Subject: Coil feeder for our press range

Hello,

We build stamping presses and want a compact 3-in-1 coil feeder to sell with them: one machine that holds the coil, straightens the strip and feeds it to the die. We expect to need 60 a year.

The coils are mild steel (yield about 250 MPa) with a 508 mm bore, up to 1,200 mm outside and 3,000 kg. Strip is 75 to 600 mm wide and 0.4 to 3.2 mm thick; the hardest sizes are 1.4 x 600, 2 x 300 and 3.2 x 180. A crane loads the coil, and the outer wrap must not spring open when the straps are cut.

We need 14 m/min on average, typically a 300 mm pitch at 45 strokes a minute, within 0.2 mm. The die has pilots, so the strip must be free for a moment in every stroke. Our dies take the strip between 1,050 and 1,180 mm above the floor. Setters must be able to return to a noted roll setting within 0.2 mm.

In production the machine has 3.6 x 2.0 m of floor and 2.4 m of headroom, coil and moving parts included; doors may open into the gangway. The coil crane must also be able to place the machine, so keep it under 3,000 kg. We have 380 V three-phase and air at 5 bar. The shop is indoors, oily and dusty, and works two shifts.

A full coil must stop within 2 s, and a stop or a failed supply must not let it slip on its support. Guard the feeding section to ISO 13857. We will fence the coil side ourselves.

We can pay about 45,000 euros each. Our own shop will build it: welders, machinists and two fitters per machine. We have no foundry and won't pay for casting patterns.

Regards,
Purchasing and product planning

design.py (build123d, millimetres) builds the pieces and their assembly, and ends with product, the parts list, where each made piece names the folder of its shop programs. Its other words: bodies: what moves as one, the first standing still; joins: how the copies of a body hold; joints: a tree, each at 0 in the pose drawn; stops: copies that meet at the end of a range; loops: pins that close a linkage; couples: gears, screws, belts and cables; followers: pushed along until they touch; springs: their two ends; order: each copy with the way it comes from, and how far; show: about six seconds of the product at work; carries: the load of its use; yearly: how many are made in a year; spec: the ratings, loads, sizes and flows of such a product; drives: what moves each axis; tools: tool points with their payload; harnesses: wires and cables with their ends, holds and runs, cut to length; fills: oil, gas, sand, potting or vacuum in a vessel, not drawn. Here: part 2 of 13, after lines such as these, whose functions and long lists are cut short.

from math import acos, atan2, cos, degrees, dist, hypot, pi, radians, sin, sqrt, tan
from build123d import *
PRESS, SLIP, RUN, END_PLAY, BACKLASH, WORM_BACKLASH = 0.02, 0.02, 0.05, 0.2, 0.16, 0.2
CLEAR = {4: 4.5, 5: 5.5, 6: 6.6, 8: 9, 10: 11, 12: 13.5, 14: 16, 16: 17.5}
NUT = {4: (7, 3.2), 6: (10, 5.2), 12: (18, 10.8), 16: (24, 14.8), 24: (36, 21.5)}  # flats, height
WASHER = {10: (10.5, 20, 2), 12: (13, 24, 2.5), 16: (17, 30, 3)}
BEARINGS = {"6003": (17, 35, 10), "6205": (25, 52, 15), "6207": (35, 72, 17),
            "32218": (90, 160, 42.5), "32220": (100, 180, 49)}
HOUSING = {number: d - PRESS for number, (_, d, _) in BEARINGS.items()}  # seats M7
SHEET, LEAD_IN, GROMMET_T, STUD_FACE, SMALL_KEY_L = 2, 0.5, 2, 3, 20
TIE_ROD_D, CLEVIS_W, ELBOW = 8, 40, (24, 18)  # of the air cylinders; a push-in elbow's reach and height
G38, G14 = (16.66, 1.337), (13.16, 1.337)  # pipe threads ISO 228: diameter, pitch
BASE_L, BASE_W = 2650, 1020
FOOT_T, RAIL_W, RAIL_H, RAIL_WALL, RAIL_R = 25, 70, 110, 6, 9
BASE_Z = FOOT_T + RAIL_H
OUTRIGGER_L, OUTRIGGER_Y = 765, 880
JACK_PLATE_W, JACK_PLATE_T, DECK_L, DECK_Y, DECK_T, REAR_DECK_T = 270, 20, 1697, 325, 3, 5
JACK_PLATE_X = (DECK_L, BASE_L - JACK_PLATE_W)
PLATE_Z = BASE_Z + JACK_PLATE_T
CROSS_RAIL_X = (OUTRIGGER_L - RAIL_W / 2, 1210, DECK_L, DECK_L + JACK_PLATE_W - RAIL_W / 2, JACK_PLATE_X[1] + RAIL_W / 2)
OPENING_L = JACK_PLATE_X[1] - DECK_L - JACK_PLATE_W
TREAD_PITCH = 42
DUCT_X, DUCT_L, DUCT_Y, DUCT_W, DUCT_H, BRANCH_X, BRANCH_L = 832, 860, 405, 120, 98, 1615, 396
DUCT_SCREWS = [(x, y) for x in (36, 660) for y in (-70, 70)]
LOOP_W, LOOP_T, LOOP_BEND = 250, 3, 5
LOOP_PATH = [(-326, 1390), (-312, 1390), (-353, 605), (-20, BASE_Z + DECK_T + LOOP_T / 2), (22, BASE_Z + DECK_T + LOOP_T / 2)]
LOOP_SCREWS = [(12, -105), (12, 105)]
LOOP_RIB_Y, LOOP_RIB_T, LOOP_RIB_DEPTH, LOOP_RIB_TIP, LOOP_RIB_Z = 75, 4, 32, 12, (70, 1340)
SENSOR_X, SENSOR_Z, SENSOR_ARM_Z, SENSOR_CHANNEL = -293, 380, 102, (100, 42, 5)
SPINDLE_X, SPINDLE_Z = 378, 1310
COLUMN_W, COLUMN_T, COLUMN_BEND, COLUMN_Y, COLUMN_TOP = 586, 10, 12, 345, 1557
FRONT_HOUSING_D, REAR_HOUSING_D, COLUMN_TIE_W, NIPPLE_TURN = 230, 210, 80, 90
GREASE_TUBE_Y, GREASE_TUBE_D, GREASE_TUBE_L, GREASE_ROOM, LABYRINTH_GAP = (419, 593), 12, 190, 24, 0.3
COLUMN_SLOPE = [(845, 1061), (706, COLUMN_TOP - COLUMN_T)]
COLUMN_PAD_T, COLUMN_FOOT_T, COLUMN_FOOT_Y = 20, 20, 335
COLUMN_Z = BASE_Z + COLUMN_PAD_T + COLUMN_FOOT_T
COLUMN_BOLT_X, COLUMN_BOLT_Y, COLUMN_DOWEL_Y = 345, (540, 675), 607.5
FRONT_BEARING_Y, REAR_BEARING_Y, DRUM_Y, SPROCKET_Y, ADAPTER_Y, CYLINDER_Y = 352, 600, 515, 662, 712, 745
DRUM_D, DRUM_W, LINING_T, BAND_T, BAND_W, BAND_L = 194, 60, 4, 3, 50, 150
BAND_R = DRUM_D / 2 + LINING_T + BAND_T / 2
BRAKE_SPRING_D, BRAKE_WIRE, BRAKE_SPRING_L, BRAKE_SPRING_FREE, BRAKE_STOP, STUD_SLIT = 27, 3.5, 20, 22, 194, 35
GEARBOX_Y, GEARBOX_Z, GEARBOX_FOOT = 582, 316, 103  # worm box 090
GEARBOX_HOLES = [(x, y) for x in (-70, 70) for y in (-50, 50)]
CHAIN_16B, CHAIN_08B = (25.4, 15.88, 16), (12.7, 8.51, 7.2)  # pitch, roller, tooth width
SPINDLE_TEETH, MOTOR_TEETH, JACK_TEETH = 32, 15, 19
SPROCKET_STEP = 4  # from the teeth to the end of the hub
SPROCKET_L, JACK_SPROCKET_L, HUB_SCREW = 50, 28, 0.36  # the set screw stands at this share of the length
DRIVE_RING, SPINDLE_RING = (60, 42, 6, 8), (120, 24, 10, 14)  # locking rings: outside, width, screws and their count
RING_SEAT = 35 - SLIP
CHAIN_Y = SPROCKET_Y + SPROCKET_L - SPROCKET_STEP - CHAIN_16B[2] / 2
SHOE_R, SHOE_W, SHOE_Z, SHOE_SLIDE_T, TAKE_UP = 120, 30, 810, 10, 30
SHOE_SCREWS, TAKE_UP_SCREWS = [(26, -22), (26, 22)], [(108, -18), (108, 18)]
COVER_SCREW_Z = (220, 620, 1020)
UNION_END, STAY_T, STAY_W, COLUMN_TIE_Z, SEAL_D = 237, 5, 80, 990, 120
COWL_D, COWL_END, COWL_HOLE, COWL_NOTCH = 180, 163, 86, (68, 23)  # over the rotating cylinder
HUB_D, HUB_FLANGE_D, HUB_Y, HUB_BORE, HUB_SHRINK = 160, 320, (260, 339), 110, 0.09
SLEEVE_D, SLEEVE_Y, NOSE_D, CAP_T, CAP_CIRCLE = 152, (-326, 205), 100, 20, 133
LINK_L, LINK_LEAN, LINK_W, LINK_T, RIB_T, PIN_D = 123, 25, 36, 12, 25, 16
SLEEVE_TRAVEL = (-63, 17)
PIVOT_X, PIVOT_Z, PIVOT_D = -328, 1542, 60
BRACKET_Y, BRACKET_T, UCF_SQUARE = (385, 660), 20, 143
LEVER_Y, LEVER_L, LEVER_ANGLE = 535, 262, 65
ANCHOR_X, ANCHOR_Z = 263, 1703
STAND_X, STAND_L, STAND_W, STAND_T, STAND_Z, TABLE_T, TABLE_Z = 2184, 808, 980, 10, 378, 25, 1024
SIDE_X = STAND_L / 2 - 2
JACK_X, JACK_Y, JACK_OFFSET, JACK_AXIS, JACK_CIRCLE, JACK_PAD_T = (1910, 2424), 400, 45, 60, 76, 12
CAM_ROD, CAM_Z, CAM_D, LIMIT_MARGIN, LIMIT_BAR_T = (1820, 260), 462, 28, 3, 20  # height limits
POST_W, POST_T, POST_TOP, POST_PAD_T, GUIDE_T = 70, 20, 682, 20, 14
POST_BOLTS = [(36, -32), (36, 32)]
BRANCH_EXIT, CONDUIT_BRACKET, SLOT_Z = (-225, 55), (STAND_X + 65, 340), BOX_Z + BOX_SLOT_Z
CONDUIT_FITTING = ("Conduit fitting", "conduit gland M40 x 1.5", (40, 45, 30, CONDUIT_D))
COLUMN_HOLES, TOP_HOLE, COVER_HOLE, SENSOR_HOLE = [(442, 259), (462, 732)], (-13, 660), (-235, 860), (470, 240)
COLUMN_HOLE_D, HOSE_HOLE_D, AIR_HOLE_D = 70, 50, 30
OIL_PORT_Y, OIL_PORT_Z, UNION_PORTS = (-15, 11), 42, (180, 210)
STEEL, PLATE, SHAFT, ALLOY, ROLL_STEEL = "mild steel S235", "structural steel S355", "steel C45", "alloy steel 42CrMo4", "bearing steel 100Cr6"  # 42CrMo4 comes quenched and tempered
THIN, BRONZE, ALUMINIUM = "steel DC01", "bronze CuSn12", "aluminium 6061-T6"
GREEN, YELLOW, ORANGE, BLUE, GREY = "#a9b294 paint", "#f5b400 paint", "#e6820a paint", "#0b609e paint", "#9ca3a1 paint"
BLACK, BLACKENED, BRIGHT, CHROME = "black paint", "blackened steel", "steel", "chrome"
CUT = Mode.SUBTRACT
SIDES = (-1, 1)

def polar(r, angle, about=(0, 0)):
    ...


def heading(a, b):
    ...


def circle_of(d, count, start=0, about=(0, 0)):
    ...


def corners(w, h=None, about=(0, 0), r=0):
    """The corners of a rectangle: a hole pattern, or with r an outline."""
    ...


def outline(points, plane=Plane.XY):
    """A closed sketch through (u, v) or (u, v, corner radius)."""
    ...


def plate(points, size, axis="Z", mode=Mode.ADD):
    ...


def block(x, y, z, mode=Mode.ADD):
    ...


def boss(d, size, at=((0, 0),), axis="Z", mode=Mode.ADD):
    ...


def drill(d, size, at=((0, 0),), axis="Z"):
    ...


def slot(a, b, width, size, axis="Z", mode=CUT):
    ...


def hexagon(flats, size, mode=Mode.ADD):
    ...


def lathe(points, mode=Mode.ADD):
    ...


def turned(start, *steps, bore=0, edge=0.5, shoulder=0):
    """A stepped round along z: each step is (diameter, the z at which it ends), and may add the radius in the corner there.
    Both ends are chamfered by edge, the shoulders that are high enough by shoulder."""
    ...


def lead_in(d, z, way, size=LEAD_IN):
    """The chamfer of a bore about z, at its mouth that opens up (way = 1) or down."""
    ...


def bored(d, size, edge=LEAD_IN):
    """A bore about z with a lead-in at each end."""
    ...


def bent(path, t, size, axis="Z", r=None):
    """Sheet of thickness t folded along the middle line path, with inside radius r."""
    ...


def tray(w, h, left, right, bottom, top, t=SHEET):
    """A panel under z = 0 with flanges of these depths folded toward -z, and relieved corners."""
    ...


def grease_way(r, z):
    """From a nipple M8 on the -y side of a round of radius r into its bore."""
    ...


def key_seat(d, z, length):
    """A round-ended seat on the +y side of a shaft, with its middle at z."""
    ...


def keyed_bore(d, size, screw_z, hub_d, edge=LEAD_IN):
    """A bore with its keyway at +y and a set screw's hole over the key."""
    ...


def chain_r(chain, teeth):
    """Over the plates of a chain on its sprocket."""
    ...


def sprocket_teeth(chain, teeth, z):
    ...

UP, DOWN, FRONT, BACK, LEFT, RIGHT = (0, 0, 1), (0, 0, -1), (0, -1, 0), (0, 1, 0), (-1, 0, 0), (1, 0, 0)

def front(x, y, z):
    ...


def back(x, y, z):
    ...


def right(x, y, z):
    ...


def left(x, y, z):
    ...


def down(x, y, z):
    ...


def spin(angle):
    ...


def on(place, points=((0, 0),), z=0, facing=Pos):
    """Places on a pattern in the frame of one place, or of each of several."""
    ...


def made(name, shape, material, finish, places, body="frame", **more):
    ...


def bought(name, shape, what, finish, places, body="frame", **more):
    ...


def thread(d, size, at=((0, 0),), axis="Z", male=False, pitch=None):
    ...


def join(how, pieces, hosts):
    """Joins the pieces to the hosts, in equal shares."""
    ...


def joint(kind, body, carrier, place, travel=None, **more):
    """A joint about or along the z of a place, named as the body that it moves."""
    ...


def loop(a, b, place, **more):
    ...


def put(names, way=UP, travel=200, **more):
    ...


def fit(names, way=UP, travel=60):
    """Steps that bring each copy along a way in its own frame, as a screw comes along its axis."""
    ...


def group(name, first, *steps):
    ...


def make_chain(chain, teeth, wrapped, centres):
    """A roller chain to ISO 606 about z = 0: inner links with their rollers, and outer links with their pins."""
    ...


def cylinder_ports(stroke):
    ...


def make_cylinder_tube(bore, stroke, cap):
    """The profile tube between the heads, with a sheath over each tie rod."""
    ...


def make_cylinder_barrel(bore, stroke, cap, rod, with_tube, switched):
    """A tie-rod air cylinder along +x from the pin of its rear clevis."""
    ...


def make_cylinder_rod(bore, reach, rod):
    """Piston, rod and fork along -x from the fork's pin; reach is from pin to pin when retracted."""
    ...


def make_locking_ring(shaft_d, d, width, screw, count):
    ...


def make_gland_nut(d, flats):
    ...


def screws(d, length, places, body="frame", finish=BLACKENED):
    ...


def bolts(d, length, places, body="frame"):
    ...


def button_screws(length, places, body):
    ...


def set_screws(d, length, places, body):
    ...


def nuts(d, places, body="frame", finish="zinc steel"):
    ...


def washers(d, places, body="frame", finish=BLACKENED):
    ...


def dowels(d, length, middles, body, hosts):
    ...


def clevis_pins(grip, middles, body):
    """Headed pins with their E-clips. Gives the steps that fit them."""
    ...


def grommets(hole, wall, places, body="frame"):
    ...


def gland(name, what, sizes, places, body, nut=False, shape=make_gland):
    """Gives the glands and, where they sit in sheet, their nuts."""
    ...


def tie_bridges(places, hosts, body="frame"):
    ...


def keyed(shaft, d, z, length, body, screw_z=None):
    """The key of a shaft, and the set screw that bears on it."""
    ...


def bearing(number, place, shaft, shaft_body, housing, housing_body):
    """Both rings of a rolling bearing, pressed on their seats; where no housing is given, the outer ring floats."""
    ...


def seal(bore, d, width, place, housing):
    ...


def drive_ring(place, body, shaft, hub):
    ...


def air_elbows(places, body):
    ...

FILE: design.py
def air_cylinder(name, bore, stroke, cap, rod, reach, grams, tail, eye, carrier, driven, turn, profile_tube=False, switched=False):
    """A cylinder that swings between two pins, given as places that face the front. Gives its parts, the steps for each pin, and the elbows."""
    a, b = tail.position, eye.position
    aim, out = spin(heading((a.X, a.Z), (b.X, b.Z))), (b - a).length - reach
    what, title = f"tie-rod air cylinder {bore} x {stroke} with rear clevis and fork" + ", and magnetic switch 24 V" * switched, name.capitalize()
    barrel = bought(f"{title} cylinder", (make_cylinder_barrel, bore, stroke, cap, rod, not profile_tube, switched), what, BLACK if profile_tube else "aluminium", tail * aim, f"{name} barrel",
                    grams=(0.65 if profile_tube else 0.75) * grams, threads=thread(G38[0], (-cap / 2, 12.5 - cap / 2), cylinder_ports(stroke), pitch=G38[1]))
    elbows = air_elbows([port * spin(turn) for port in on(tail * aim, cylinder_ports(stroke), -cap / 2, down)], f"{name} barrel")
    piston = bought(f"{title} rod", (make_cylinder_rod, bore, reach, rod), what, CHROME, eye * aim, f"{name} rod", grams=0.25 * grams)
    tube = bought(f"{title} tube", (make_cylinder_tube, bore, stroke, cap), what, "aluminium", tail * aim, f"{name} barrel", grams=0.1 * grams) if profile_tube else []
    joint("hinge", f"{name} barrel", carrier, tail)
    joint("slide", f"{name} rod", f"{name} barrel", tail * aim * right(0, 0, 0), (-out, stroke - out))
    loop(f"{name} rod", driven, eye)
    return barrel + piston + tube, [clevis_pins(CLEVIS_W, tail * aim, f"{name} barrel"), clevis_pins(CLEVIS_W, eye * aim * spin(180), f"{name} rod")], elbows


# ---- Base
# A coil of 3,000 kg bends each of the two rails under the column by 5 kN m: 90 MPa.
def rail(length, mitres=()):
    """Rectangular tube along x; a mitre leaves the -y side long."""
    plate(corners(RAIL_W, RAIL_H, r=RAIL_R), length, "X")
    plate(corners(RAIL_W - 2 * RAIL_WALL, RAIL_H - 2 * RAIL_WALL, r=RAIL_R - RAIL_WALL), length, "X", CUT)
    for s in mitres:
        plate([(s * length / 2, -RAIL_W / 2), (s * length / 2, RAIL_W / 2), (s * (length / 2 - RAIL_W), RAIL_W / 2)], RAIL_H, mode=CUT)
    drill(8, (-RAIL_H, 0))  # vent


def make_rail(length, mitres=()):
    with BuildPart() as p:
        rail(length, mitres)
    return p.part


def make_end_rail():  # at the right, the jack plate covers its two holes
    with BuildPart() as p:
        rail(BASE_W, SIDES)
        drill(6, (RAIL_H / 2 - RAIL_WALL, RAIL_H), [(y, x - RAIL_W / 2) for x, y in LOOP_SCREWS])
    return p.part


def make_foot():
    with BuildPart() as p:
        plate([(-50, -75, 12), (50, -75, 12), (50, 105), (-50, 105)], (0, FOOT_T))
        drill(22, (0, FOOT_T), [(0, -42)])  # M20 floor anchor
    return p.part


def make_tread_plate():
    with BuildPart() as p:
        block((0, DECK_L), (-BASE_W / 2, DECK_Y), (0, DECK_T))
        columns, rows = int(DECK_L / TREAD_PITCH) - 1, int((DECK_Y + BASE_W / 2) / TREAD_PITCH)
        with Locations(*[Pos(TREAD_PITCH * (i + 1.2), TREAD_PITCH * (j + 0.8) - BASE_W / 2, DECK_T) * spin(45 + 90 * ((i + j) % 2))
                         for i in range(columns) for j in range(rows)]):
            Box(26, 6, 2.4)
        drill(CLEAR[6], (0, DECK_T), LOOP_SCREWS)
    return p.part


def make_rear_deck():
    with BuildPart() as p:
        block((OUTRIGGER_L - DUCT_X, DECK_L - DUCT_X), (DECK_Y - DUCT_Y, BASE_W / 2 - DUCT_Y), (0, REAR_DECK_T))
        drill(4, (0, REAR_DECK_T), DUCT_SCREWS)
    return p.part


def make_jack_plate():
    with BuildPart() as p:
        block((0, JACK_PLATE_W), BASE_W, (0, JACK_PLATE_T))
    return p.part


def make_jack_pad():
    with BuildPart() as p:
        boss(108, (0, JACK_PAD_T))
        drill(10, (0, JACK_PAD_T), circle_of(JACK_CIRCLE, 4, 30))
    return p.part


def make_post_pad():
    with BuildPart() as p:
        block((-4, 50), 98, (0, POST_PAD_T))
        drill(12, (0, POST_PAD_T), POST_BOLTS)
    return p.part


def make_column_pad():
    with BuildPart() as p:
        block((OUTRIGGER_L / 2 - 145, OUTRIGGER_L / 2), OUTRIGGER_Y - COLUMN_FOOT_Y, (0, COLUMN_PAD_T))
        drill(16, (0, COLUMN_PAD_T), [(COLUMN_BOLT_X, y - COLUMN_DOWEL_Y) for y in COLUMN_BOLT_Y])
        drill(12, (0, COLUMN_PAD_T), [(COLUMN_BOLT_X, 0)])
    return p.part


def make_duct():
    half, top = (DUCT_W - SHEET) / 2, DUCT_H - SHEET / 2
    with BuildPart() as p:
        bent([(-79, SHEET / 2), (-half, SHEET / 2), (-half, top), (half, top), (half, SHEET / 2), (79, SHEET / 2)], SHEET, (0, DUCT_L), "X")
        drill(CLEAR[4], (0, SHEET), DUCT_SCREWS)
        plate(corners(96, 64, (BRANCH_X - DUCT_X, DUCT_H / 2), 10), (-DUCT_W, 0), "Y", CUT)  # to the branch
    return p.part


def make_duct_branch():
    depth = DUCT_H - 8
    with BuildPart() as p:
        with BuildPart(mode=Mode.PRIVATE) as shell:
            tray(DUCT_W, BRANCH_L, depth, depth, depth, 0)
        add(Pos(0, 2 * SHEET - BRANCH_L / 2, DUCT_H - 4) * shell.part)
        block(DUCT_W, (0, 2 * SHEET), (0, DUCT_H), CUT)
        drill(40.5, (0, DUCT_W), [BRANCH_EXIT], "X")
    return p.part


def make_loop_guide():
    knee, foot = LOOP_PATH[2:4]
    with BuildPart() as p:
        bent(LOOP_PATH, LOOP_T, LOOP_W, "Y", LOOP_BEND)
        with BuildSketch(Plane((knee[0], 0, knee[1]), (foot[0] - knee[0], 0, foot[1] - knee[1]), (knee[1] - foot[1], 0, foot[0] - knee[0]))):
            with Locations((282, 0)):
                SlotOverall(450, 72)
        extrude(amount=LOOP_T, both=True, mode=CUT)
        drill(CLEAR[6], (BASE_Z, BASE_Z + 10), LOOP_SCREWS)
    return p.part


def behind_loop_guide(depth):
    """Three points of the line that runs so far behind the guide: at the top of the ribs, at the knee and at the foot."""
    points = [Vector(*at) for at in LOOP_PATH[1:]]
    backs = [(b - a).normalized().cross(Vector(UP)) for a, b in zip(points, points[1:])]
    points[0] += (points[1] - points[0]) * ((LOOP_RIB_Z[1] - points[0].Y) / (points[1].Y - points[0].Y))
    return [tuple(at + (a + b) * ((depth + LOOP_T / 2) / (1 + a.dot(b))))[:2] for at, a, b in zip(points, backs[:1] + backs, backs)]


def make_loop_rib():
    """Its heel bears on the left rail, so that the screws only take shear. 230 N of strip bend the ribbed guide by 90 MPa"""
    top, knee, foot = behind_loop_guide(0)
    with BuildPart() as p:
        plate([top, (*knee, LOOP_BEND + LOOP_T), (*foot, LOOP_BEND + LOOP_T), (0, foot[1]), (0, LOOP_RIB_Z[0]), (-LOOP_RIB_TIP, LOOP_RIB_Z[0]),
               (*behind_loop_guide(LOOP_RIB_DEPTH)[1], 40), behind_loop_guide(LOOP_RIB_TIP)[0]], LOOP_RIB_T)
    return p.part


def make_sensor_arm():
    with BuildPart() as p:
        block((SENSOR_X, 0), 100, (-10, 0))
    return p.part


def make_sensor_post():
    width, flange, wall = SENSOR_CHANNEL
    with BuildPart() as p:
        block((0, flange), width, (0, 308))
        block((wall, flange), width - 2 * wall, (0, 308), CUT)
        drill(18.5, (0, wall), [(0, SENSOR_Z - SENSOR_ARM_Z)], "X")  # sensor bracket M18
    return p.part


def make_loop_sensor():
    with BuildPart() as p:
        turned(-30, (18, 22), (12, 32))
        hexagon(24, (0, 4))
    return p.part


RAIL_Z, RAIL_Y = FOOT_T + RAIL_H / 2, (BASE_W - RAIL_W) / 2
JACKS = [Pos(x, s * JACK_Y, 0) for x in JACK_X for s in SIDES]
POSTS = [Pos(STAND_X + i * (SIDE_X + GUIDE_T), s * JACK_Y, 0) * spin(90 - 90 * i) for i in SIDES for s in SIDES]
STUB_Y = (OUTRIGGER_Y + BASE_W / 2) / 2
DUCT = Pos(DUCT_X, DUCT_Y, BASE_Z + REAR_DECK_T)
BRANCH = DUCT * Pos(BRANCH_X - DUCT_X, -DUCT_W / 2, 0)

long_rails = made("Long rail", (make_rail, BASE_L, SIDES), PLATE, GREEN, [Pos(BASE_L / 2, s * RAIL_Y, RAIL_Z) * spin(90 + 90 * s) for s in SIDES])
left_rail = made("End rail", make_end_rail, PLATE, GREEN, Pos(RAIL_W / 2, 0, RAIL_Z) * spin(-90))
right_rail = made("End rail", make_end_rail, PLATE, GREEN, Pos(BASE_L - RAIL_W / 2, 0, RAIL_Z) * spin(90))
cross_rails = made("Cross rail", (make_rail, BASE_W - 2 * RAIL_W), PLATE, GREEN, [Pos(x, 0, RAIL_Z) * spin(90) for x in CROSS_RAIL_X])
middle_rail = made("Middle rail", (make_rail, OPENING_L), PLATE, GREEN, Pos(JACK_PLATE_X[1] - OPENING_L / 2, 0, RAIL_Z))
stubs = made("Outrigger stub", (make_rail, OUTRIGGER_Y - BASE_W / 2, (1,)), PLATE, GREEN,
             [Pos(RAIL_W / 2, STUB_Y, RAIL_Z) * spin(90) * Rot(180, 0, 0), Pos(OUTRIGGER_L - RAIL_W / 2, STUB_Y, RAIL_Z) * spin(90)])
outrigger = made("Outrigger rail", (make_rail, OUTRIGGER_L, SIDES), PLATE, GREEN, Pos(OUTRIGGER_L / 2, OUTRIGGER_Y - RAIL_W / 2, RAIL_Z) * spin(180))
feet = made("Foot", make_foot, STEEL, GREEN, [Pos(x, y, 0) * spin(turn) for x, y, turn in (
    (0, COLUMN_FOOT_Y, -90), (0, 50 - BASE_W / 2, -90), (1735, -BASE_W / 2, 0), (BASE_L - 50, 10 - BASE_W / 2, 0),
    (BASE_L - 50, BASE_W / 2 - 10, 180), (1735, BASE_W / 2, 180), (50, OUTRIGGER_Y, 180), (OUTRIGGER_L - 50, OUTRIGGER_Y, 180))])
foot_pads = made("Foot", make_foot, STEEL, GREEN, [Pos(712, 105 - BASE_W / 2, 0) * spin(180), Pos(OUTRIGGER_L, COLUMN_FOOT_Y, 0) * spin(90)])  # under the deck; they only bear
tread = bought("Tread plate", make_tread_plate, f"tear plate DIN 59220 T 3, sheared to {DECK_L} x {DECK_Y + BASE_W // 2}", GREEN, Pos(0, 0, BASE_Z), material=STEEL)
rear_deck = made("Rear deck", make_rear_deck, STEEL, GREEN, Pos(DUCT_X, DUCT_Y, BASE_Z))
jack_plates = made("Jack plate", make_jack_plate, STEEL, GREEN, [Pos(x, 0, BASE_Z) for x in JACK_PLATE_X])
jack_pads = made("Jack pad", make_jack_pad, STEEL, GREEN, on(JACKS, z=PLATE_Z))
post_pads = made("Post pad", make_post_pad, STEEL, GREEN, on(POSTS, z=PLATE_Z))
column_pads = made("Column pad", make_column_pad, PLATE, GREEN, [Pos(SPINDLE_X, (OUTRIGGER_Y + COLUMN_FOOT_Y) / 2, BASE_Z) * spin(turn) for turn in (180, 0)])
sensor_arm = made("Sensor arm", make_sensor_arm, STEEL, GREEN, Pos(0, 0, SENSOR_ARM_Z))
sensor_post = made("Sensor post", make_sensor_post, STEEL, GREEN, Pos(SENSOR_X, 0, SENSOR_ARM_Z))
loop_sensor = bought("Loop sensor", make_loop_sensor, "diffuse photoelectric sensor M18, 24 V", "black plastic", left(SENSOR_X, 0, SENSOR_Z),
                     grams=60, threads=thread(18, (0, -30), male=True, pitch=1))
sensor_nut = bought("Sensor nut", (make_gland_nut, 18, 23), "sensor nut M18 x 1", "zinc steel", right(SENSOR_X + SENSOR_CHANNEL[2], 0, SENSOR_Z), material="brass C360", threads=thread(18, (0, 6), pitch=1))
sensor_bridges = tie_bridges([back(SENSOR_X + 21, SENSOR_CHANNEL[0] / 2, 260) * spin(90), Pos(-130, 30, SENSOR_ARM_Z)], sensor_post + sensor_arm)
sensor_bridges += tie_bridges([left(0, y, SENSOR_ARM_Z) for y in (150, 370)], left_rail)
rod_socket = made("Post pad", make_post_pad, STEEL, GREEN, Pos(CAM_ROD[0] - POST_BOLTS[1][0], CAM_ROD[1] - POST_BOLTS[1][1], PLATE_Z))  # for the cam rod
loop_guide = made("Loop guide", make_loop_guide, "stainless steel 304", "stainless steel 304", Pos(0, 0, 0))
loop_ribs = made("Loop rib", make_loop_rib, "stainless steel 304", "stainless steel 304", [front(0, s * LOOP_RIB_Y, 0) for s in SIDES])
loop_screws = screws(6, 12, on(Pos(0, 0, 0), LOOP_SCREWS, BASE_Z + DECK_T + LOOP_T))
duct = made("Duct", make_duct, THIN, GREEN, DUCT)
duct_branch = made("Duct branch", make_duct_branch, THIN, GREEN, BRANCH)
duct_screws = button_screws(6, on(DUCT, DUCT_SCREWS, SHEET), "frame")
duct_fitting, duct_nut = gland(*CONDUIT_FITTING, BRANCH * right(DUCT_W / 2, *BRANCH_EXIT), "frame", True)
deck_bridges = tie_bridges(on(DUCT, [(-6, 20), (600, 20)]), rear_deck)

for long_rail in long_rails:
    join("weld", left_rail + right_rail + cross_rails, [long_rail])
join("weld", cross_rails[3:], middle_rail)
join("weld", stubs + rear_deck + feet[4:6] + jack_plates, long_rails[1:])
join("weld", stubs + feet[6:8], outrigger)
join("weld", feet[1:4] + foot_pads[:1] + tread + jack_plates, long_rails[:1])
join("weld", jack_pads, jack_plates)
join("weld", post_pads, jack_plates)
join("weld", rod_socket, jack_plates[:1])
for bearers in (stubs, left_rail + cross_rails[:1], long_rails[1:], outrigger):
    join("weld", column_pads, bearers)
join("weld", feet[:2] + foot_pads, left_rail + cross_rails[:1])
join("weld", loop_ribs, loop_guide)
join("weld", left_rail + sensor_post, sensor_arm)
join("weld", duct, duct_branch)

BASE_ORDER = [
    {"put": long_rails[:1]}, *put(cross_rails), *put(middle_rail), *put(long_rails[1:], BACK), *put(left_rail + right_rail), *put(stubs), *put(outrigger),
    *put(feet + foot_pads, DOWN), *put(jack_plates), *put(tread), *put(rear_deck), *put(jack_pads + post_pads + column_pads), *put(sensor_arm, LEFT), *put(sensor_post),
    *fit(deck_bridges + sensor_bridges + rod_socket), *fit(loop_sensor), *fit(sensor_nut), *group("duct", duct, put(duct_branch, FRONT), fit(duct_fitting), fit(duct_nut, UP, 30)),
    *put(["@duct"]), *fit(duct_screws), *group("loop guide", loop_guide, put(loop_ribs, (-0.8, 0, -0.6))), *put(["@loop guide"]), *fit(loop_screws)]


# ---- Column
COLUMN_IN = COLUMN_W - 2 * COLUMN_T
COLUMN_REAR = COLUMN_SLOPE[0][0]
SLOPE = Plane((0, *COLUMN_SLOPE[0]), LEFT, (0, *polar(1, heading(*COLUMN_SLOPE) - 90)))  # the slanted rear face, its y up the slope
SLOPE_SCREWS = [(s * (COLUMN_W - COLUMN_T) / 2, v) for s in SIDES for v in (60, 460)]
REAR_SCREWS = [(s * (COLUMN_W - COLUMN_T) / 2, z) for s in SIDES for z in COVER_SCREW_Z]
COLUMN_DOWELS = [(s * COLUMN_BOLT_X, COLUMN_DOWEL_Y) for s in SIDES]
GUSSET_Y = (COLUMN_Y + 28, COLUMN_REAR - 12)


def slope_point(v, out):
    """(y, z) of a point v up the slope, standing out from it."""
    return tuple(SLOPE.from_local_coords((0, v, out)))[1:]


def make_column_shell():
    half, top = (COLUMN_W - COLUMN_T) / 2, COLUMN_TOP - COLUMN_T
    with BuildPart() as p:
        bent([(-half, COLUMN_REAR), (-half, COLUMN_Y + COLUMN_T / 2), (half, COLUMN_Y + COLUMN_T / 2), (half, COLUMN_REAR)], COLUMN_T, (COLUMN_Z, top), r=COLUMN_BEND)
        plate([*COLUMN_SLOPE, (COLUMN_REAR, top)], COLUMN_W, "X", CUT)
        drill(FRONT_HOUSING_D, (COLUMN_Y, COLUMN_Y + COLUMN_T), [(0, SPINDLE_Z)], "Y")
        drill(16.5, (0, COLUMN_W), [(DRUM_Y, SPINDLE_Z + s * BAND_R) for s in SIDES], "X")
        drill(COLUMN_HOLE_D, (0, COLUMN_W), COLUMN_HOLES, "X")  # for hoses and cables
        drill(AIR_HOLE_D, (-COLUMN_W, 0), [SENSOR_HOLE], "X")
        drill(GREASE_TUBE_D + 2, (-COLUMN_W, 0), [(y, SPINDLE_Z) for y in GREASE_TUBE_Y], "X")
        drill(6, (COLUMN_REAR - 16, COLUMN_REAR), REAR_SCREWS, "Y")
        with Locations(*on(SLOPE.location, SLOPE_SCREWS)):
            Hole(3, 16)
    return p.part


def make_column_foot():
    with BuildPart() as p:
        block(OUTRIGGER_L, (COLUMN_FOOT_Y, OUTRIGGER_Y), (0, COLUMN_FOOT_T))
        drill(CLEAR[16], (0, COLUMN_FOOT_T), [(s * COLUMN_BOLT_X, y) for s in SIDES for y in COLUMN_BOLT_Y])
        drill(12, (0, COLUMN_FOOT_T), COLUMN_DOWELS)
        for y in (435, 745):
            plate(corners(460, 120, (0, y), 30), (0, COLUMN_FOOT_T), mode=CUT)  # drain and lightening holes
    return p.part


def make_column_top():
    half, rear = COLUMN_W / 2, COLUMN_SLOPE[1][0] - 3
    with BuildPart() as p:
        plate([(-half, COLUMN_Y, 22), (half, COLUMN_Y, 22), (half, rear), (-half, rear)], (0, COLUMN_T))
        drill(COLUMN_HOLE_D, (0, COLUMN_T), [TOP_HOLE])
    return p.part


def make_column_wall():
    with BuildPart() as p:
        block(COLUMN_IN, (-230, COLUMN_TOP - COLUMN_T - SPINDLE_Z), (0, 20))
        drill(REAR_HOUSING_D, (0, 20))
        drill(120, (0, 20), corners(370, 270))  # hand holes to the brake
    return p.part


def make_column_tie():
    with BuildPart() as p:
        block(COLUMN_IN, COLUMN_TIE_W, (0, COLUMN_T))
        drill(2 * COLUMN_BEND + 6, (0, COLUMN_T), corners(COLUMN_IN, COLUMN_TIE_W))  # clears the bends of the shell
    return p.part


def make_front_housing():
    """Both housings are bored in line after the column is welded and stress relieved"""
    d, width = HOUSING["32220"], BEARINGS["32220"][2]
    with BuildPart() as p:
        turned(-11, (FRONT_HOUSING_D, width + GREASE_ROOM + 12), bore=SEAL_D)
        drill(d, (-11, width))  # housing seat 32220
        drill(round(d) - 16, (0, width + GREASE_ROOM))
        lead_in(d, -11, -1, 1.5)
        lead_in(SEAL_D, width + GREASE_ROOM, -1, 1)
        grease_way(FRONT_HOUSING_D / 2, GREASE_TUBE_Y[0] - FRONT_BEARING_Y)
    return p.part


def make_rear_housing():
    d, width = HOUSING["32218"], BEARINGS["32218"][2]
    with BuildPart() as p:
        turned(-24, (REAR_HOUSING_D, width), bore=SEAL_D)
        drill(d, (0, width))  # housing seat 32218
        drill(round(d) - 16, (-12, 0))
        lead_in(d, width, 1, 1.5)
        lead_in(SEAL_D, -12, 1, 1)
        grease_way(REAR_HOUSING_D / 2, GREASE_TUBE_Y[1] - REAR_BEARING_Y)
    return p.part


def make_column_gusset():
    with BuildPart() as p:
        plate([(0, 0), (82, 0), (82, 10), (12, 104), (0, 104)], 12)
    return p.part


def make_arm_bracket():
    end = SPINDLE_X - COLUMN_W / 2 - PIVOT_X
    with BuildPart() as p:
        plate([(end, -342), (end, 103, 20), (-92, 88, 10), (-92, -90, 10), (92, -90)], (0, BRACKET_T))
        drill(PIVOT_D + 15, (0, BRACKET_T))
        drill(16, (0, BRACKET_T), corners(UCF_SQUARE))  # UCF212 frame
    return p.part


def make_lifting_eye():
    with BuildPart() as p:
        plate([(-58, 0), (58, 0), (44, 25), (44, 95, 43), (-44, 95, 43), (-44, 25)], 20)
        drill(50, 20, [(0, 50)])
    return p.part


def make_anchor_foot():
    with BuildPart() as p:
        block((-5, 125), 100, (0, 16))
    return p.part


def make_cylinder_anchor():
    foot = COLUMN_TOP + 16 - ANCHOR_Z
    with BuildPart() as p:
        plate([(30, foot), (92, foot), (92, 10), (76, 24), (-18, 20, 16), (-18, -18, 16), (30, -34)], 20)
        drill(PIN_D, 20)
    return p.part


def make_column_cover():  # on the slope
    with BuildPart() as p:
        block(COLUMN_W + 8, (0, dist(*COLUMN_SLOPE)), (0, SHEET))
        drill(CLEAR[6], (0, SHEET), SLOPE_SCREWS)
        drill(COWL_D - 2 * SHEET, (0, SHEET), [(0, 259)])
    return p.part


def make_chain_cover():
    """It comes off alone, for the chain and its take-up; the oil hoses slip out through a slit and stay connected"""
    x, z = COVER_HOLE
    with BuildPart() as p:
        block(COLUMN_W + 8, (COLUMN_Z + 5, COLUMN_SLOPE[0][1] - 1), (0, SHEET))
        drill(CLEAR[6], (0, SHEET), REAR_SCREWS)
        drill(COLUMN_HOLE_D, (0, SHEET), [(-x, z)])
        block((-x, COLUMN_W), (z - 10, z + 10), (0, SHEET), CUT)
    return p.part


STAY_END, STAY_FEET = CYLINDER_Y + UNION_END + STAY_T / 2, [slope_point(v, SHEET + STAY_T / 2) for v in (115, 150, 365, 400)]
STAY_PATH = [*STAY_FEET[:2], (STAY_END, STAY_FEET[1][1]), (STAY_END, STAY_FEET[2][1]), *STAY_FEET[2:]]


def make_union_stay():
    with BuildPart() as p:
        bent(STAY_PATH, STAY_T, STAY_W, "X", 2 * STAY_T)
        drill(CLEAR[6], (STAY_END - STAY_T, STAY_END + STAY_T), circle_of(60, 2, 0, (0, SPINDLE_Z)), "Y")
    return p.part


COWL_LEAN, COWL_Y = heading(*COLUMN_SLOPE) - 90, CYLINDER_Y + COWL_END
COWL_L = COWL_Y - slope_point(0, SHEET)[0] + (SPINDLE_Z - slope_point(0, SHEET)[1]) * tan(radians(COWL_LEAN))


def make_cylinder_cowl():
    """A tube under z = 0 that keeps hands from the rotating cylinder; its foot is cut to the slope of the cover"""
    rise = COWL_D * tan(radians(COWL_LEAN))
    with BuildPart() as p:
        boss(COWL_D, (-COWL_L - rise, 0))
        drill(COWL_D - 2 * SHEET, (-COWL_L - rise, 0))
        plate([(-COWL_D, 0), (-COWL_D, rise - COWL_L), (COWL_D, -rise - COWL_L), (COWL_D, 0)], 2 * COWL_D, "X", Mode.INTERSECT)
    return p.part


def make_cowl_end():
    """Its notch passes over the hose nipples of the union"""
    with BuildPart() as p:
        boss(COWL_D, (0, SHEET))
        drill(COWL_HOLE, (0, SHEET))
        slot((0, 0), (COWL_NOTCH[0], 0), COWL_NOTCH[1], (0, SHEET))
    return p.part

def make_gearbox_sole():
    height = GEARBOX_Z - GEARBOX_FOOT - COLUMN_Z
    with BuildPart() as p:
        block(40, 140, (-height, 0))
        drill(12, (-30, 0), [(0, y) for _, y in GEARBOX_HOLES[:2]])
    return p.part


# ---- Spindle, its drive and its brake
# A coil of 3,000 kg bends the spindle by 10.3 kN m at the front bearing: 109 MPa. The bearings take 74 and 45 kN,
# and thrust 26 kN against each other; the column then bears 86 MPa at most.
DRUM_KEY, SPROCKET_SEAT = (95, DRUM_Y + 10, 70), 80 - SLIP
LOCKNUT_Y, INNER_RING_Y, COLLAR_D = REAR_BEARING_Y + BEARINGS["32218"][2], FRONT_BEARING_Y + BEARINGS["32220"][2] + GREASE_ROOM, 120
DRUM_SCREW, ADAPTER_SCREW, TAB_WASHER_T, TAB_SLOT, TAB_SLOT_R = 36, 6, 1.75, (LOCKNUT_Y - 1, SPROCKET_Y + 1, 10), 41


def make_spindle():
    with BuildPart() as p:
        turned(-300, (NOSE_D - 0.03, HUB_Y[0], 3), (HUB_BORE + HUB_SHRINK, HUB_Y[1], 1.5), (COLLAR_D, FRONT_BEARING_Y, 2.5), (100 + PRESS, INNER_RING_Y + 15), (99, DRUM_Y - DRUM_W / 2),
               (95, REAR_BEARING_Y - 1), (90 + PRESS, LOCKNUT_Y - 3), (87, LOCKNUT_Y + 1), (90, SPROCKET_Y), (SPROCKET_SEAT, ADAPTER_Y - 4), (73, ADAPTER_Y), (76, CYLINDER_Y - 4),
               bore=42, edge=1.5, shoulder=1)
        slot((0, TAB_SLOT[0]), (0, TAB_SLOT[1]), TAB_SLOT[2], (TAB_SLOT_R, 46), "Y")  # for the tab washer
        key_seat(*DRUM_KEY)
    return p.part


def make_labyrinth_ring(shaft_d, housing_d, width):
    """It is pressed on the spindle and goes in with it; grease fills its two grooves and the gap to the housing."""
    r = housing_d / 2 - LABYRINTH_GAP
    with BuildPart() as p:
        turned(0, (2 * r, width))
        bored(shaft_d - 2 * PRESS, (0, width))
        for s in SIDES:
            lathe(corners(3, 2, (r, width / 2 + 2 * s)), CUT)
    return p.part


def make_grease_tube():
    """From a bearing housing to a nipple outside the column."""
    with BuildPart() as p:
        turned(-7, (8, -2), (6.4, 0), (GREASE_TUBE_D, GREASE_TUBE_L), bore=4)
        drill(8, (GREASE_TUBE_L - 12, GREASE_TUBE_L))
    return p.part


def make_grease_nipple():
    with BuildPart() as p:
        turned(-6, (8, 0), (4, 8), (6.5, 12), edge=1)
        hexagon(9, (0, 4))
    return p.part


def grease_nipples(places, body="frame"):
    return bought("Grease nipple", make_grease_nipple, "grease nipple DIN 71412 M8", "zinc steel", places, body, material=STEEL, threads=thread(8, (0, -6), male=True))


def make_locknut(bore, d, height, slot_w, slot_depth):
    with BuildPart() as p:
        turned(0, (d, height), bore=bore, edge=1.5)
        with PolarLocations(d / 2, 4):
            Box(2 * slot_depth, slot_w, 2.5 * height, mode=CUT)
    return p.part


def make_tab_washer():
    with BuildPart() as p:
        boss(108, (0, TAB_WASHER_T))
        drill(90.2, (0, TAB_WASHER_T))
        bent([(TAB_SLOT_R + 0.5, TAB_WASHER_T / 2), (57.2, TAB_WASHER_T / 2), (57.2, 9)], TAB_WASHER_T, 9.8, "X", 0.3)
    return p.part


def make_brake_drum():
    with BuildPart() as p:
        turned(-DRUM_W / 2, (DRUM_D, DRUM_W / 2 - 3), (135, DRUM_W / 2 + 15), edge=1)
        keyed_bore(DRUM_KEY[0], (-DRUM_W / 2, DRUM_W / 2 + 15), DRUM_SCREW, 135)
    return p.part


def make_brake_lining():
    with BuildPart() as p:
        boss(DRUM_D + 2 * LINING_T, BAND_W)
        drill(DRUM_D + 0.1, BAND_W)
        block((0, DRUM_D), 2 * DRUM_D, BAND_W, CUT)
    return p.part


def make_brake_band():
    with BuildPart() as p:
        slot((0, 0), (2 * BAND_L, 0), 2 * BAND_R + BAND_T, BAND_W, mode=Mode.ADD)
        slot((0, 0), (2 * BAND_L, 0), 2 * BAND_R - BAND_T, BAND_W)
        block((BAND_L, 4 * BAND_L), 3 * BAND_R, BAND_W, CUT)
    return p.part


def make_brake_stud():
    with BuildPart() as p:
        turned(-STUD_SLIT, (16, 200), edge=1.2)
        block(20, BAND_T, (-STUD_SLIT, 0), CUT)
        drill(4, 20, [(0, BRAKE_STOP)], "Y")
    return p.part


def make_brake_wheel():
    with BuildPart() as p:
        turned(0, (34, 28), edge=1.5)
        lathe(corners(15, 15, (63.5, 37), 7))
        spoke = outline([(12, 14), (62, 33), (62, 40), (12, 24)], Plane.XZ)
        for turn in (35, 155, 275):
            extrude(spin(turn) * spoke, 6, both=True)
        boss(11, (36, 50), [polar(58, 35)])
        drill(16, (0, 30))
    return p.part


def ring_seat(ring):
    """Where a locking ring begins in its sprocket, so that its screws stay inside the hub."""
    return SPROCKET_L - ring[1] - ring[2] - 2


def make_sprocket(chain, teeth, bore, hub_d, length, ring=None):
    with BuildPart() as p:
        turned(0, (hub_d, length))
        sprocket_teeth(chain, teeth, length - chain[2] - SPROCKET_STEP)
        if ring:
            bored(bore, (0, length))
            drill(ring[0], (ring_seat(ring), length))
            lead_in(ring[0], length, 1)
        else:
            keyed_bore(bore, (0, length), length * HUB_SCREW, hub_d)
    return p.part


def make_cylinder_adapter():
    """It is drawn up against the hub of the sprocket, outside the locking ring"""
    with BuildPart() as p:
        turned(0, (SPINDLE_RING[0] + 12, 12), (160, CYLINDER_Y - ADAPTER_Y), bore=76, shoulder=LEAD_IN)
        drill(100, (CYLINDER_Y - ADAPTER_Y - 4, 40))  # centres the cylinder
        drill(8, (12, 40), circle_of(143, 6))
        drill(6, (0, 70), [(0, ADAPTER_SCREW)], "Y")
    return p.part


def make_oil_cylinder():
    with BuildPart() as p:
        turned(-3.5, (100 - RUN, 0), (160, 20), (126, 160), (40, 225), edge=1)
        drill(100, (25, 55 + SLEEVE_TRAVEL[1] - SLEEVE_TRAVEL[0]))
        drill(40.1, (-4, 25))
        drill(CLEAR[8], (0, 20), circle_of(143, 6))
    return p.part


def make_oil_piston():
    with BuildPart() as p:
        turned(-30, (40, 25 - SLEEVE_TRAVEL[0]), (99.9, 55 - SLEEVE_TRAVEL[0]))
        drill(24, (-30, 12))
    return p.part


def make_rotary_union():
    with BuildPart() as p:
        turned(160 + END_PLAY, (80, UNION_END), edge=1)
        drill(40.1, (160, 225 + END_PLAY))
        drill(6, (UNION_END - 14, UNION_END), circle_of(60, 2))
        boss(19, (30, 72), [(0, z) for z in UNION_PORTS], "X")  # G1/4 hose nipples
    return p.part


def motor_body(d, flange, start, end, at):
    """A finned flange motor along y, with fan cowl and terminal box."""
    boss(flange, (start, start + 22), [at], "Y")
    plate([polar(d / 2 - 9 * (k % 4 > 1), k * 5, at) for k in range(72)], (start + 22, end - 70), "Y")
    boss(d, (end - 70, end), [at], "Y")
    block((at[0] + d / 2 - 15, at[0] + d / 2 + 42), (start + 40, start + 130), (at[1] - 45, at[1] + 45))


def make_decoiler_gearmotor():
    with BuildPart() as p:
        plate([(-100, 14 - GEARBOX_FOOT), (135, 14 - GEARBOX_FOOT), (135, 103, 20), (-100, 103, 40)], 76)
        boss(150, 134)
        block(206, (-GEARBOX_FOOT, 14 - GEARBOX_FOOT), 130)
        boss(90, (100, 120), [(90, 0)], "Y")
        motor_body(176, 200, 118, 460, (90, 0))  # IEC 90 B5, with its brake under the cowl
        drill(CLEAR[12], (-GEARBOX_FOOT, 14 - GEARBOX_FOOT), GEARBOX_HOLES, "Y")
        drill(35.1, (-60, 70))
    return p.part


def make_decoiler_output():
    with BuildPart() as p:
        turned(-60, (RING_SEAT, SPROCKET_Y + 50 - GEARBOX_Y))
    return p.part


def make_chain_shoe():
    """Its crown, at the origin, bears on the chain."""
    with BuildPart() as p:
        boss(2 * SHOE_R, SHOE_W, [(SHOE_R, 0)])
        plate(corners(84, 90, r=4), SHOE_W, mode=Mode.INTERSECT)
        drill(CLEAR[10], SHOE_W, SHOE_SCREWS)
    return p.part


def make_shoe_slide():
    with BuildPart() as p:
        plate(corners(114, 70, (69, 0), 5), (0, SHOE_SLIDE_T))
        drill(10, (0, SHOE_SLIDE_T), SHOE_SCREWS + TAKE_UP_SCREWS)
    return p.part


def take_up_slots():
    for x, y in TAKE_UP_SCREWS:
        slot((x - TAKE_UP, y), (x + 4, y), CLEAR[10], (TAKE_UP_FACE, TAKE_UP_FACE + COLUMN_T))


def make_take_up_lug():
    wall = COLUMN_IN / 2 - SHOE_X
    with BuildPart() as p:
        plate([(58, -40, 8), (wall, -40), (wall, 40), (58, 40, 8)], (TAKE_UP_FACE, TAKE_UP_FACE + COLUMN_T))
        take_up_slots()
    return p.part


def take_up(name, place, t, body):
    """A shoe on a slide that two bolts clamp to a slotted plate of thickness t. Gives the steps that build it aside, the washers and the bolts."""
    slide = made("Shoe slide", make_shoe_slide, STEEL, "zinc steel", on(place, z=SHOE_W / 2), body)
    heads, seats = on(place, SHOE_SCREWS, -SHOE_W / 2 - WASHER[10][2], down), on(place, TAKE_UP_SCREWS, TAKE_UP_FACE + t)
    steps = group(name, slide, fit(made("Chain shoe", make_chain_shoe, "PA6 cast", "ivory plastic", place, body), DOWN), fit(washers(10, on(heads, z=-WASHER[10][2]), body)), fit(screws(10, 40, heads, body)))
    return steps, washers(10, seats, body), screws(10, 25, on(seats, z=WASHER[10][2]), body, GREEN)


TAKE_UP_FACE, CHAIN_R = SHOE_W / 2 + SHOE_SLIDE_T, [chain_r(CHAIN_16B, teeth) for teeth in (MOTOR_TEETH, SPINDLE_TEETH)]
CHAIN_LEAN = (CHAIN_R[1] - CHAIN_R[0]) / (SPINDLE_Z - GEARBOX_Z)
SHOE_X = (CHAIN_R[0] + SHOE_R + (SHOE_Z - GEARBOX_Z) * CHAIN_LEAN) / sqrt(1 - CHAIN_LEAN**2) - SHOE_R  # on the slack strand
COLUMN, SPINDLE = Pos(SPINDLE_X, 0, 0), back(SPINDLE_X, 0, SPINDLE_Z)
GEARBOX, WALL_X = back(SPINDLE_X, GEARBOX_Y, GEARBOX_Z), SPINDLE_X + COLUMN_W / 2
PULL_STUD = right(WALL_X, DRUM_Y, SPINDLE_Z - BAND_R)

column_foot = made("Column foot", make_column_foot, PLATE, GREEN, Pos(SPINDLE_X, 0, COLUMN_Z - COLUMN_FOOT_T))
shell = made("Column shell", make_column_shell, STEEL, GREEN, COLUMN)
column_top = made("Column top", make_column_top, STEEL, GREEN, Pos(SPINDLE_X, 0, COLUMN_TOP - COLUMN_T))
column_wall = made("Column wall", make_column_wall, STEEL, GREEN, on(SPINDLE, z=REAR_BEARING_Y))
front_housing = made("Front housing", make_front_housing, PLATE, GREEN, on(SPINDLE * spin(NIPPLE_TURN), z=FRONT_BEARING_Y))
rear_housing = made("Rear housing", make_rear_housing, PLATE, GREEN, on(SPINDLE * spin(NIPPLE_TURN), z=REAR_BEARING_Y))
gussets = made("Column gusset", make_column_gusset, PLATE, GREEN, [face(SPINDLE_X + s * COLUMN_W / 2, y, COLUMN_Z) for s, face in ((-1, back), (1, front)) for y in GUSSET_Y])
arm_brackets = made("Arm bracket", make_arm_bracket, STEEL, GREEN, [front(PIVOT_X, y + BRACKET_T, PIVOT_Z) for y in BRACKET_Y])
lifting_eye = made("Lifting eye", make_lifting_eye, STEEL, GREEN, front(SPINDLE_X, 398, COLUMN_TOP))
anchor_foot = made("Anchor foot", make_anchor_foot, STEEL, GREEN, Pos(ANCHOR_X, LEVER_Y, COLUMN_TOP))
cylinder_anchor = made("Cylinder anchor", make_cylinder_anchor, STEEL, GREEN, front(ANCHOR_X, LEVER_Y, ANCHOR_Z))
gearbox_soles = made("Gearbox sole", make_gearbox_sole, STEEL, GREEN, [Pos(SPINDLE_X + x, GEARBOX_Y, GEARBOX_Z - GEARBOX_FOOT) for x, _ in GEARBOX_HOLES[::2]])
column_cover = made("Column cover", make_column_cover, THIN, GREEN, COLUMN * SLOPE.location)
chain_cover = made("Chain cover", make_chain_cover, THIN, GREEN, back(SPINDLE_X, COLUMN_REAR, 0))
union_stay = made("Union stay", make_union_stay, STEEL, GREEN, COLUMN)
cowl = made("Cylinder cowl", make_cylinder_cowl, STEEL, GREEN, on(SPINDLE, z=COWL_Y))
cowl_end = made("Cowl end", make_cowl_end, THIN, GREEN, on(SPINDLE, z=COWL_Y))
cover_screws = screws(6, 12, on(COLUMN * SLOPE.location, SLOPE_SCREWS, SHEET) + on(back(SPINDLE_X, COLUMN_REAR, 0), REAR_SCREWS, SHEET))
COLUMN_BOLTS = on(COLUMN, [(s * COLUMN_BOLT_X, y) for s in SIDES for y in COLUMN_BOLT_Y], COLUMN_Z)
column_washers = washers(16, COLUMN_BOLTS, finish=GREEN)
column_bolts = screws(16, 40, on(COLUMN_BOLTS, z=WASHER[16][2]))
column_dowels = dowels(12, 40, on(COLUMN, COLUMN_DOWELS, COLUMN_Z - COLUMN_FOOT_T), "frame", column_pads)
column_tie = made("Column tie", make_column_tie, STEEL, GREEN, front(SPINDLE_X, COLUMN_REAR - 25, COLUMN_TIE_Z))
SHOE = Plane((SPINDLE_X + SHOE_X, CHAIN_Y, SHOE_Z), RIGHT, BACK).location
take_up_lug = made("Take-up lug", make_take_up_lug, STEEL, GREEN, SHOE)
shoe_steps, shoe_washers, shoe_bolts = take_up("spindle take-up", SHOE, COLUMN_T, "frame")
column_grommets = grommets(COLUMN_HOLE_D, COLUMN_T, [right(WALL_X, *hole) for hole in COLUMN_HOLES]) + grommets(COLUMN_HOLE_D, COLUMN_T, COLUMN * Pos(*TOP_HOLE, COLUMN_TOP))
column_grommets += grommets(AIR_HOLE_D, COLUMN_T, left(WALL_X - COLUMN_W, *SENSOR_HOLE))
cover_grommet = grommets(COLUMN_HOLE_D, SHEET, COLUMN * back(COVER_HOLE[0], COLUMN_REAR + SHEET, COVER_HOLE[1]))
join("weld", column_foot + column_top + column_wall + column_tie + take_up_lug + front_housing + gussets + arm_brackets, shell)
join("weld", gussets + gearbox_soles, column_foot)
housing_ties = made("Column tie", make_column_tie, STEEL, GREEN,  # they take the thrust of the taper bearings off the front wall
                    [face(SPINDLE_X, COLUMN_Y + COLUMN_T + COLUMN_TIE_W / 2, SPINDLE_Z + s * FRONT_HOUSING_D / 2) for s, face in ((-1, down), (1, Pos))])
for host in (shell, front_housing):
    join("weld", housing_ties, host)
column_bridges = tie_bridges([left(WALL_X - COLUMN_T, y, z) * spin(90) for y, z in ((TOP_HOLE[1], 1150), (560, 600))] + [back(SPINDLE_X, COLUMN_Y + COLUMN_T, SENSOR_HOLE[1])], shell)
hose_bridges = tie_bridges([right(WALL_X - COLUMN_W + COLUMN_T, CHAIN_Y, COVER_HOLE[1] + s * 15) for s in SIDES], shell)  # hold the oil hoses off the chain
join("weld", lifting_eye + anchor_foot, column_top)
join("weld", column_cover + cowl_end, cowl)
join("weld", rear_housing + cylinder_anchor + union_stay, column_wall + anchor_foot + column_cover)

spindle = made("Spindle", make_spindle, ALLOY, BRIGHT, SPINDLE, "mandrel",
               threads=thread(90, (LOCKNUT_Y + 1, SPROCKET_Y), male=True, pitch=2) + thread(76, (ADAPTER_Y, CYLINDER_Y - 4), male=True, pitch=2))
front_bearing = bearing("32220", on(SPINDLE, z=FRONT_BEARING_Y), spindle, "mandrel", front_housing, "frame")
rear_bearing = bearing("32218", on(SPINDLE, z=REAR_BEARING_Y), spindle, "mandrel", rear_housing, "frame")
labyrinths = made("Outer labyrinth ring", (make_labyrinth_ring, COLLAR_D, BEARINGS["32220"][1], 10), STEEL, BLACKENED, on(SPINDLE, z=FRONT_BEARING_Y - 11), "mandrel")
labyrinths += made("Inner labyrinth ring", (make_labyrinth_ring, 100 + PRESS, SEAL_D, 12), STEEL, BLACKENED, on(SPINDLE, z=INNER_RING_Y), "mandrel")
join("press", labyrinths, spindle)
rear_seal = seal(95, SEAL_D, 12, on(SPINDLE, z=REAR_BEARING_Y - 24), rear_housing)
GREASE_TUBES = [SPINDLE * spin(NIPPLE_TURN) * front(0, -d / 2, y) for d, y in zip((FRONT_HOUSING_D, REAR_HOUSING_D), GREASE_TUBE_Y)]
grease_tubes = made("Grease tube", make_grease_tube, STEEL, "zinc steel", GREASE_TUBES, threads=thread(8, (-2, -7), male=True))
nipples = grease_nipples(on(GREASE_TUBES, z=GREASE_TUBE_L))
tab_washer = bought("Tab washer", make_tab_washer, "tab washer MB18", BRIGHT, on(SPINDLE, z=LOCKNUT_Y), "mandrel", material=THIN)
locknut = bought("Locknut", (make_locknut, 90, 120, 16, 10, 4), "locknut KM18, M90 x 2", BRIGHT, on(SPINDLE, z=LOCKNUT_Y + TAB_WASHER_T), "mandrel", material=SHAFT, threads=thread(90, (0, 16), pitch=2))
drum = made("Brake drum", make_brake_drum, "cast iron", "cast iron", on(SPINDLE, z=DRUM_Y), "mandrel")
drum_key, drum_screw = keyed(SPINDLE, *DRUM_KEY, "mandrel", DRUM_Y + DRUM_SCREW)
spindle_sprocket = made("Spindle sprocket", (make_sprocket, CHAIN_16B, SPINDLE_TEETH, 80, 150, SPROCKET_L, SPINDLE_RING), SHAFT, BLACKENED, on(SPINDLE, z=SPROCKET_Y), "mandrel")
spindle_ring = bought("Spindle locking ring", (make_locking_ring, SPROCKET_SEAT, *SPINDLE_RING), "keyless locking ring 80 x 120, 5,000 N m", BLACKENED,
                      on(SPINDLE, z=SPROCKET_Y + ring_seat(SPINDLE_RING)), "mandrel", material=SHAFT)
join("press", 2 * spindle_ring, spindle + spindle_sprocket)  # its screws draw two cones together
adapter = made("Cylinder adapter", make_cylinder_adapter, SHAFT, BLACKENED, on(SPINDLE, z=ADAPTER_Y), "mandrel", threads=thread(76, (0, CYLINDER_Y - ADAPTER_Y - 4), pitch=2))
adapter_screw = set_screws(6, 6, SPINDLE * back(0, 76 / 2 + 6, ADAPTER_Y + ADAPTER_SCREW), "mandrel")
OIL_CYLINDER, TAIL = "rotating hydraulic cylinder 100/40 x 80, 70 bar, with two pilot checks and rotary union", SPINDLE * Pos(0, 0, CYLINDER_Y)
oil_cylinder = bought("Oil cylinder", make_oil_cylinder, OIL_CYLINDER, BLACKENED, TAIL, "mandrel", grams=10500)
oil_piston = bought("Oil piston", make_oil_piston, OIL_CYLINDER, CHROME, TAIL, "expansion", grams=2800, threads=thread(24, (-30, 12)))
union = bought("Rotary union", make_rotary_union, OIL_CYLINDER, "aluminium", TAIL, grams=900, threads=thread(6, (UNION_END, UNION_END - 14), circle_of(60, 2)))
cylinder_screws = screws(8, 40, on(TAIL, circle_of(143, 6), 20), "mandrel")
union_screws = screws(6, 12, on(TAIL, circle_of(60, 2), UNION_END + STAY_T))

GEARMOTOR, MOTOR_PHASE = "worm gearbox 090, 50:1, with motor 380 V 1.5 kW and spring brake 8 N m, 24 V 25 W", spin(-90 % (360 / MOTOR_TEETH))
MOTOR_HUB = back(SPINDLE_X, SPROCKET_Y, GEARBOX_Z) * MOTOR_PHASE
gearmotor = bought("Decoiler gearmotor", make_decoiler_gearmotor, GEARMOTOR, BLUE, GEARBOX, grams=32000)
gearmotor += bought("Decoiler output shaft", make_decoiler_output, GEARMOTOR, BRIGHT, GEARBOX * MOTOR_PHASE, "decoiler motor", grams=1400)
gearbox_screws = bolts(12, 30, on(Pos(SPINDLE_X, GEARBOX_Y, GEARBOX_Z), GEARBOX_HOLES, 14 - GEARBOX_FOOT))
motor_sprocket = made("Motor sprocket", (make_sprocket, CHAIN_16B, MOTOR_TEETH, DRIVE_RING[0], 94, SPROCKET_L, DRIVE_RING), SHAFT, BLACKENED, MOTOR_HUB, "decoiler motor")
# The coil is started and braked all day, with up to 656 N m here and 1,400 at the spindle: both sprockets are locked without play.
motor_ring = drive_ring(MOTOR_HUB, "decoiler motor", gearmotor[1:], motor_sprocket)
spindle_chain = bought("Spindle chain", (make_chain, CHAIN_16B, (MOTOR_TEETH, SPINDLE_TEETH), (9, 17), SPINDLE_Z - GEARBOX_Z),
                       "roller chain 16B-1, 102 links", BLACKENED, back(SPINDLE_X, CHAIN_Y, GEARBOX_Z), material=SHAFT)

brake_band = made("Brake band", make_brake_band, STEEL, BLACKENED, front(SPINDLE_X, DRUM_Y, SPINDLE_Z))
lining = bought("Brake lining", make_brake_lining, "woven brake lining 50 x 4", "brown plastic", front(SPINDLE_X, DRUM_Y, SPINDLE_Z), material="phenolic laminate")
brake_studs = made("Brake stud", make_brake_stud, STEEL, "zinc steel", [right(SPINDLE_X + BAND_L, DRUM_Y, SPINDLE_Z + s * BAND_R) for s in SIDES],
                   threads=thread(16, (100, 200), male=True))
inner_nut = nuts(16, left(WALL_X - COLUMN_T, DRUM_Y, SPINDLE_Z + BAND_R))
anchor_nuts = nuts(16, [right(WALL_X + k * NUT[16][1], DRUM_Y, SPINDLE_Z + BAND_R) for k in (0, 1)])
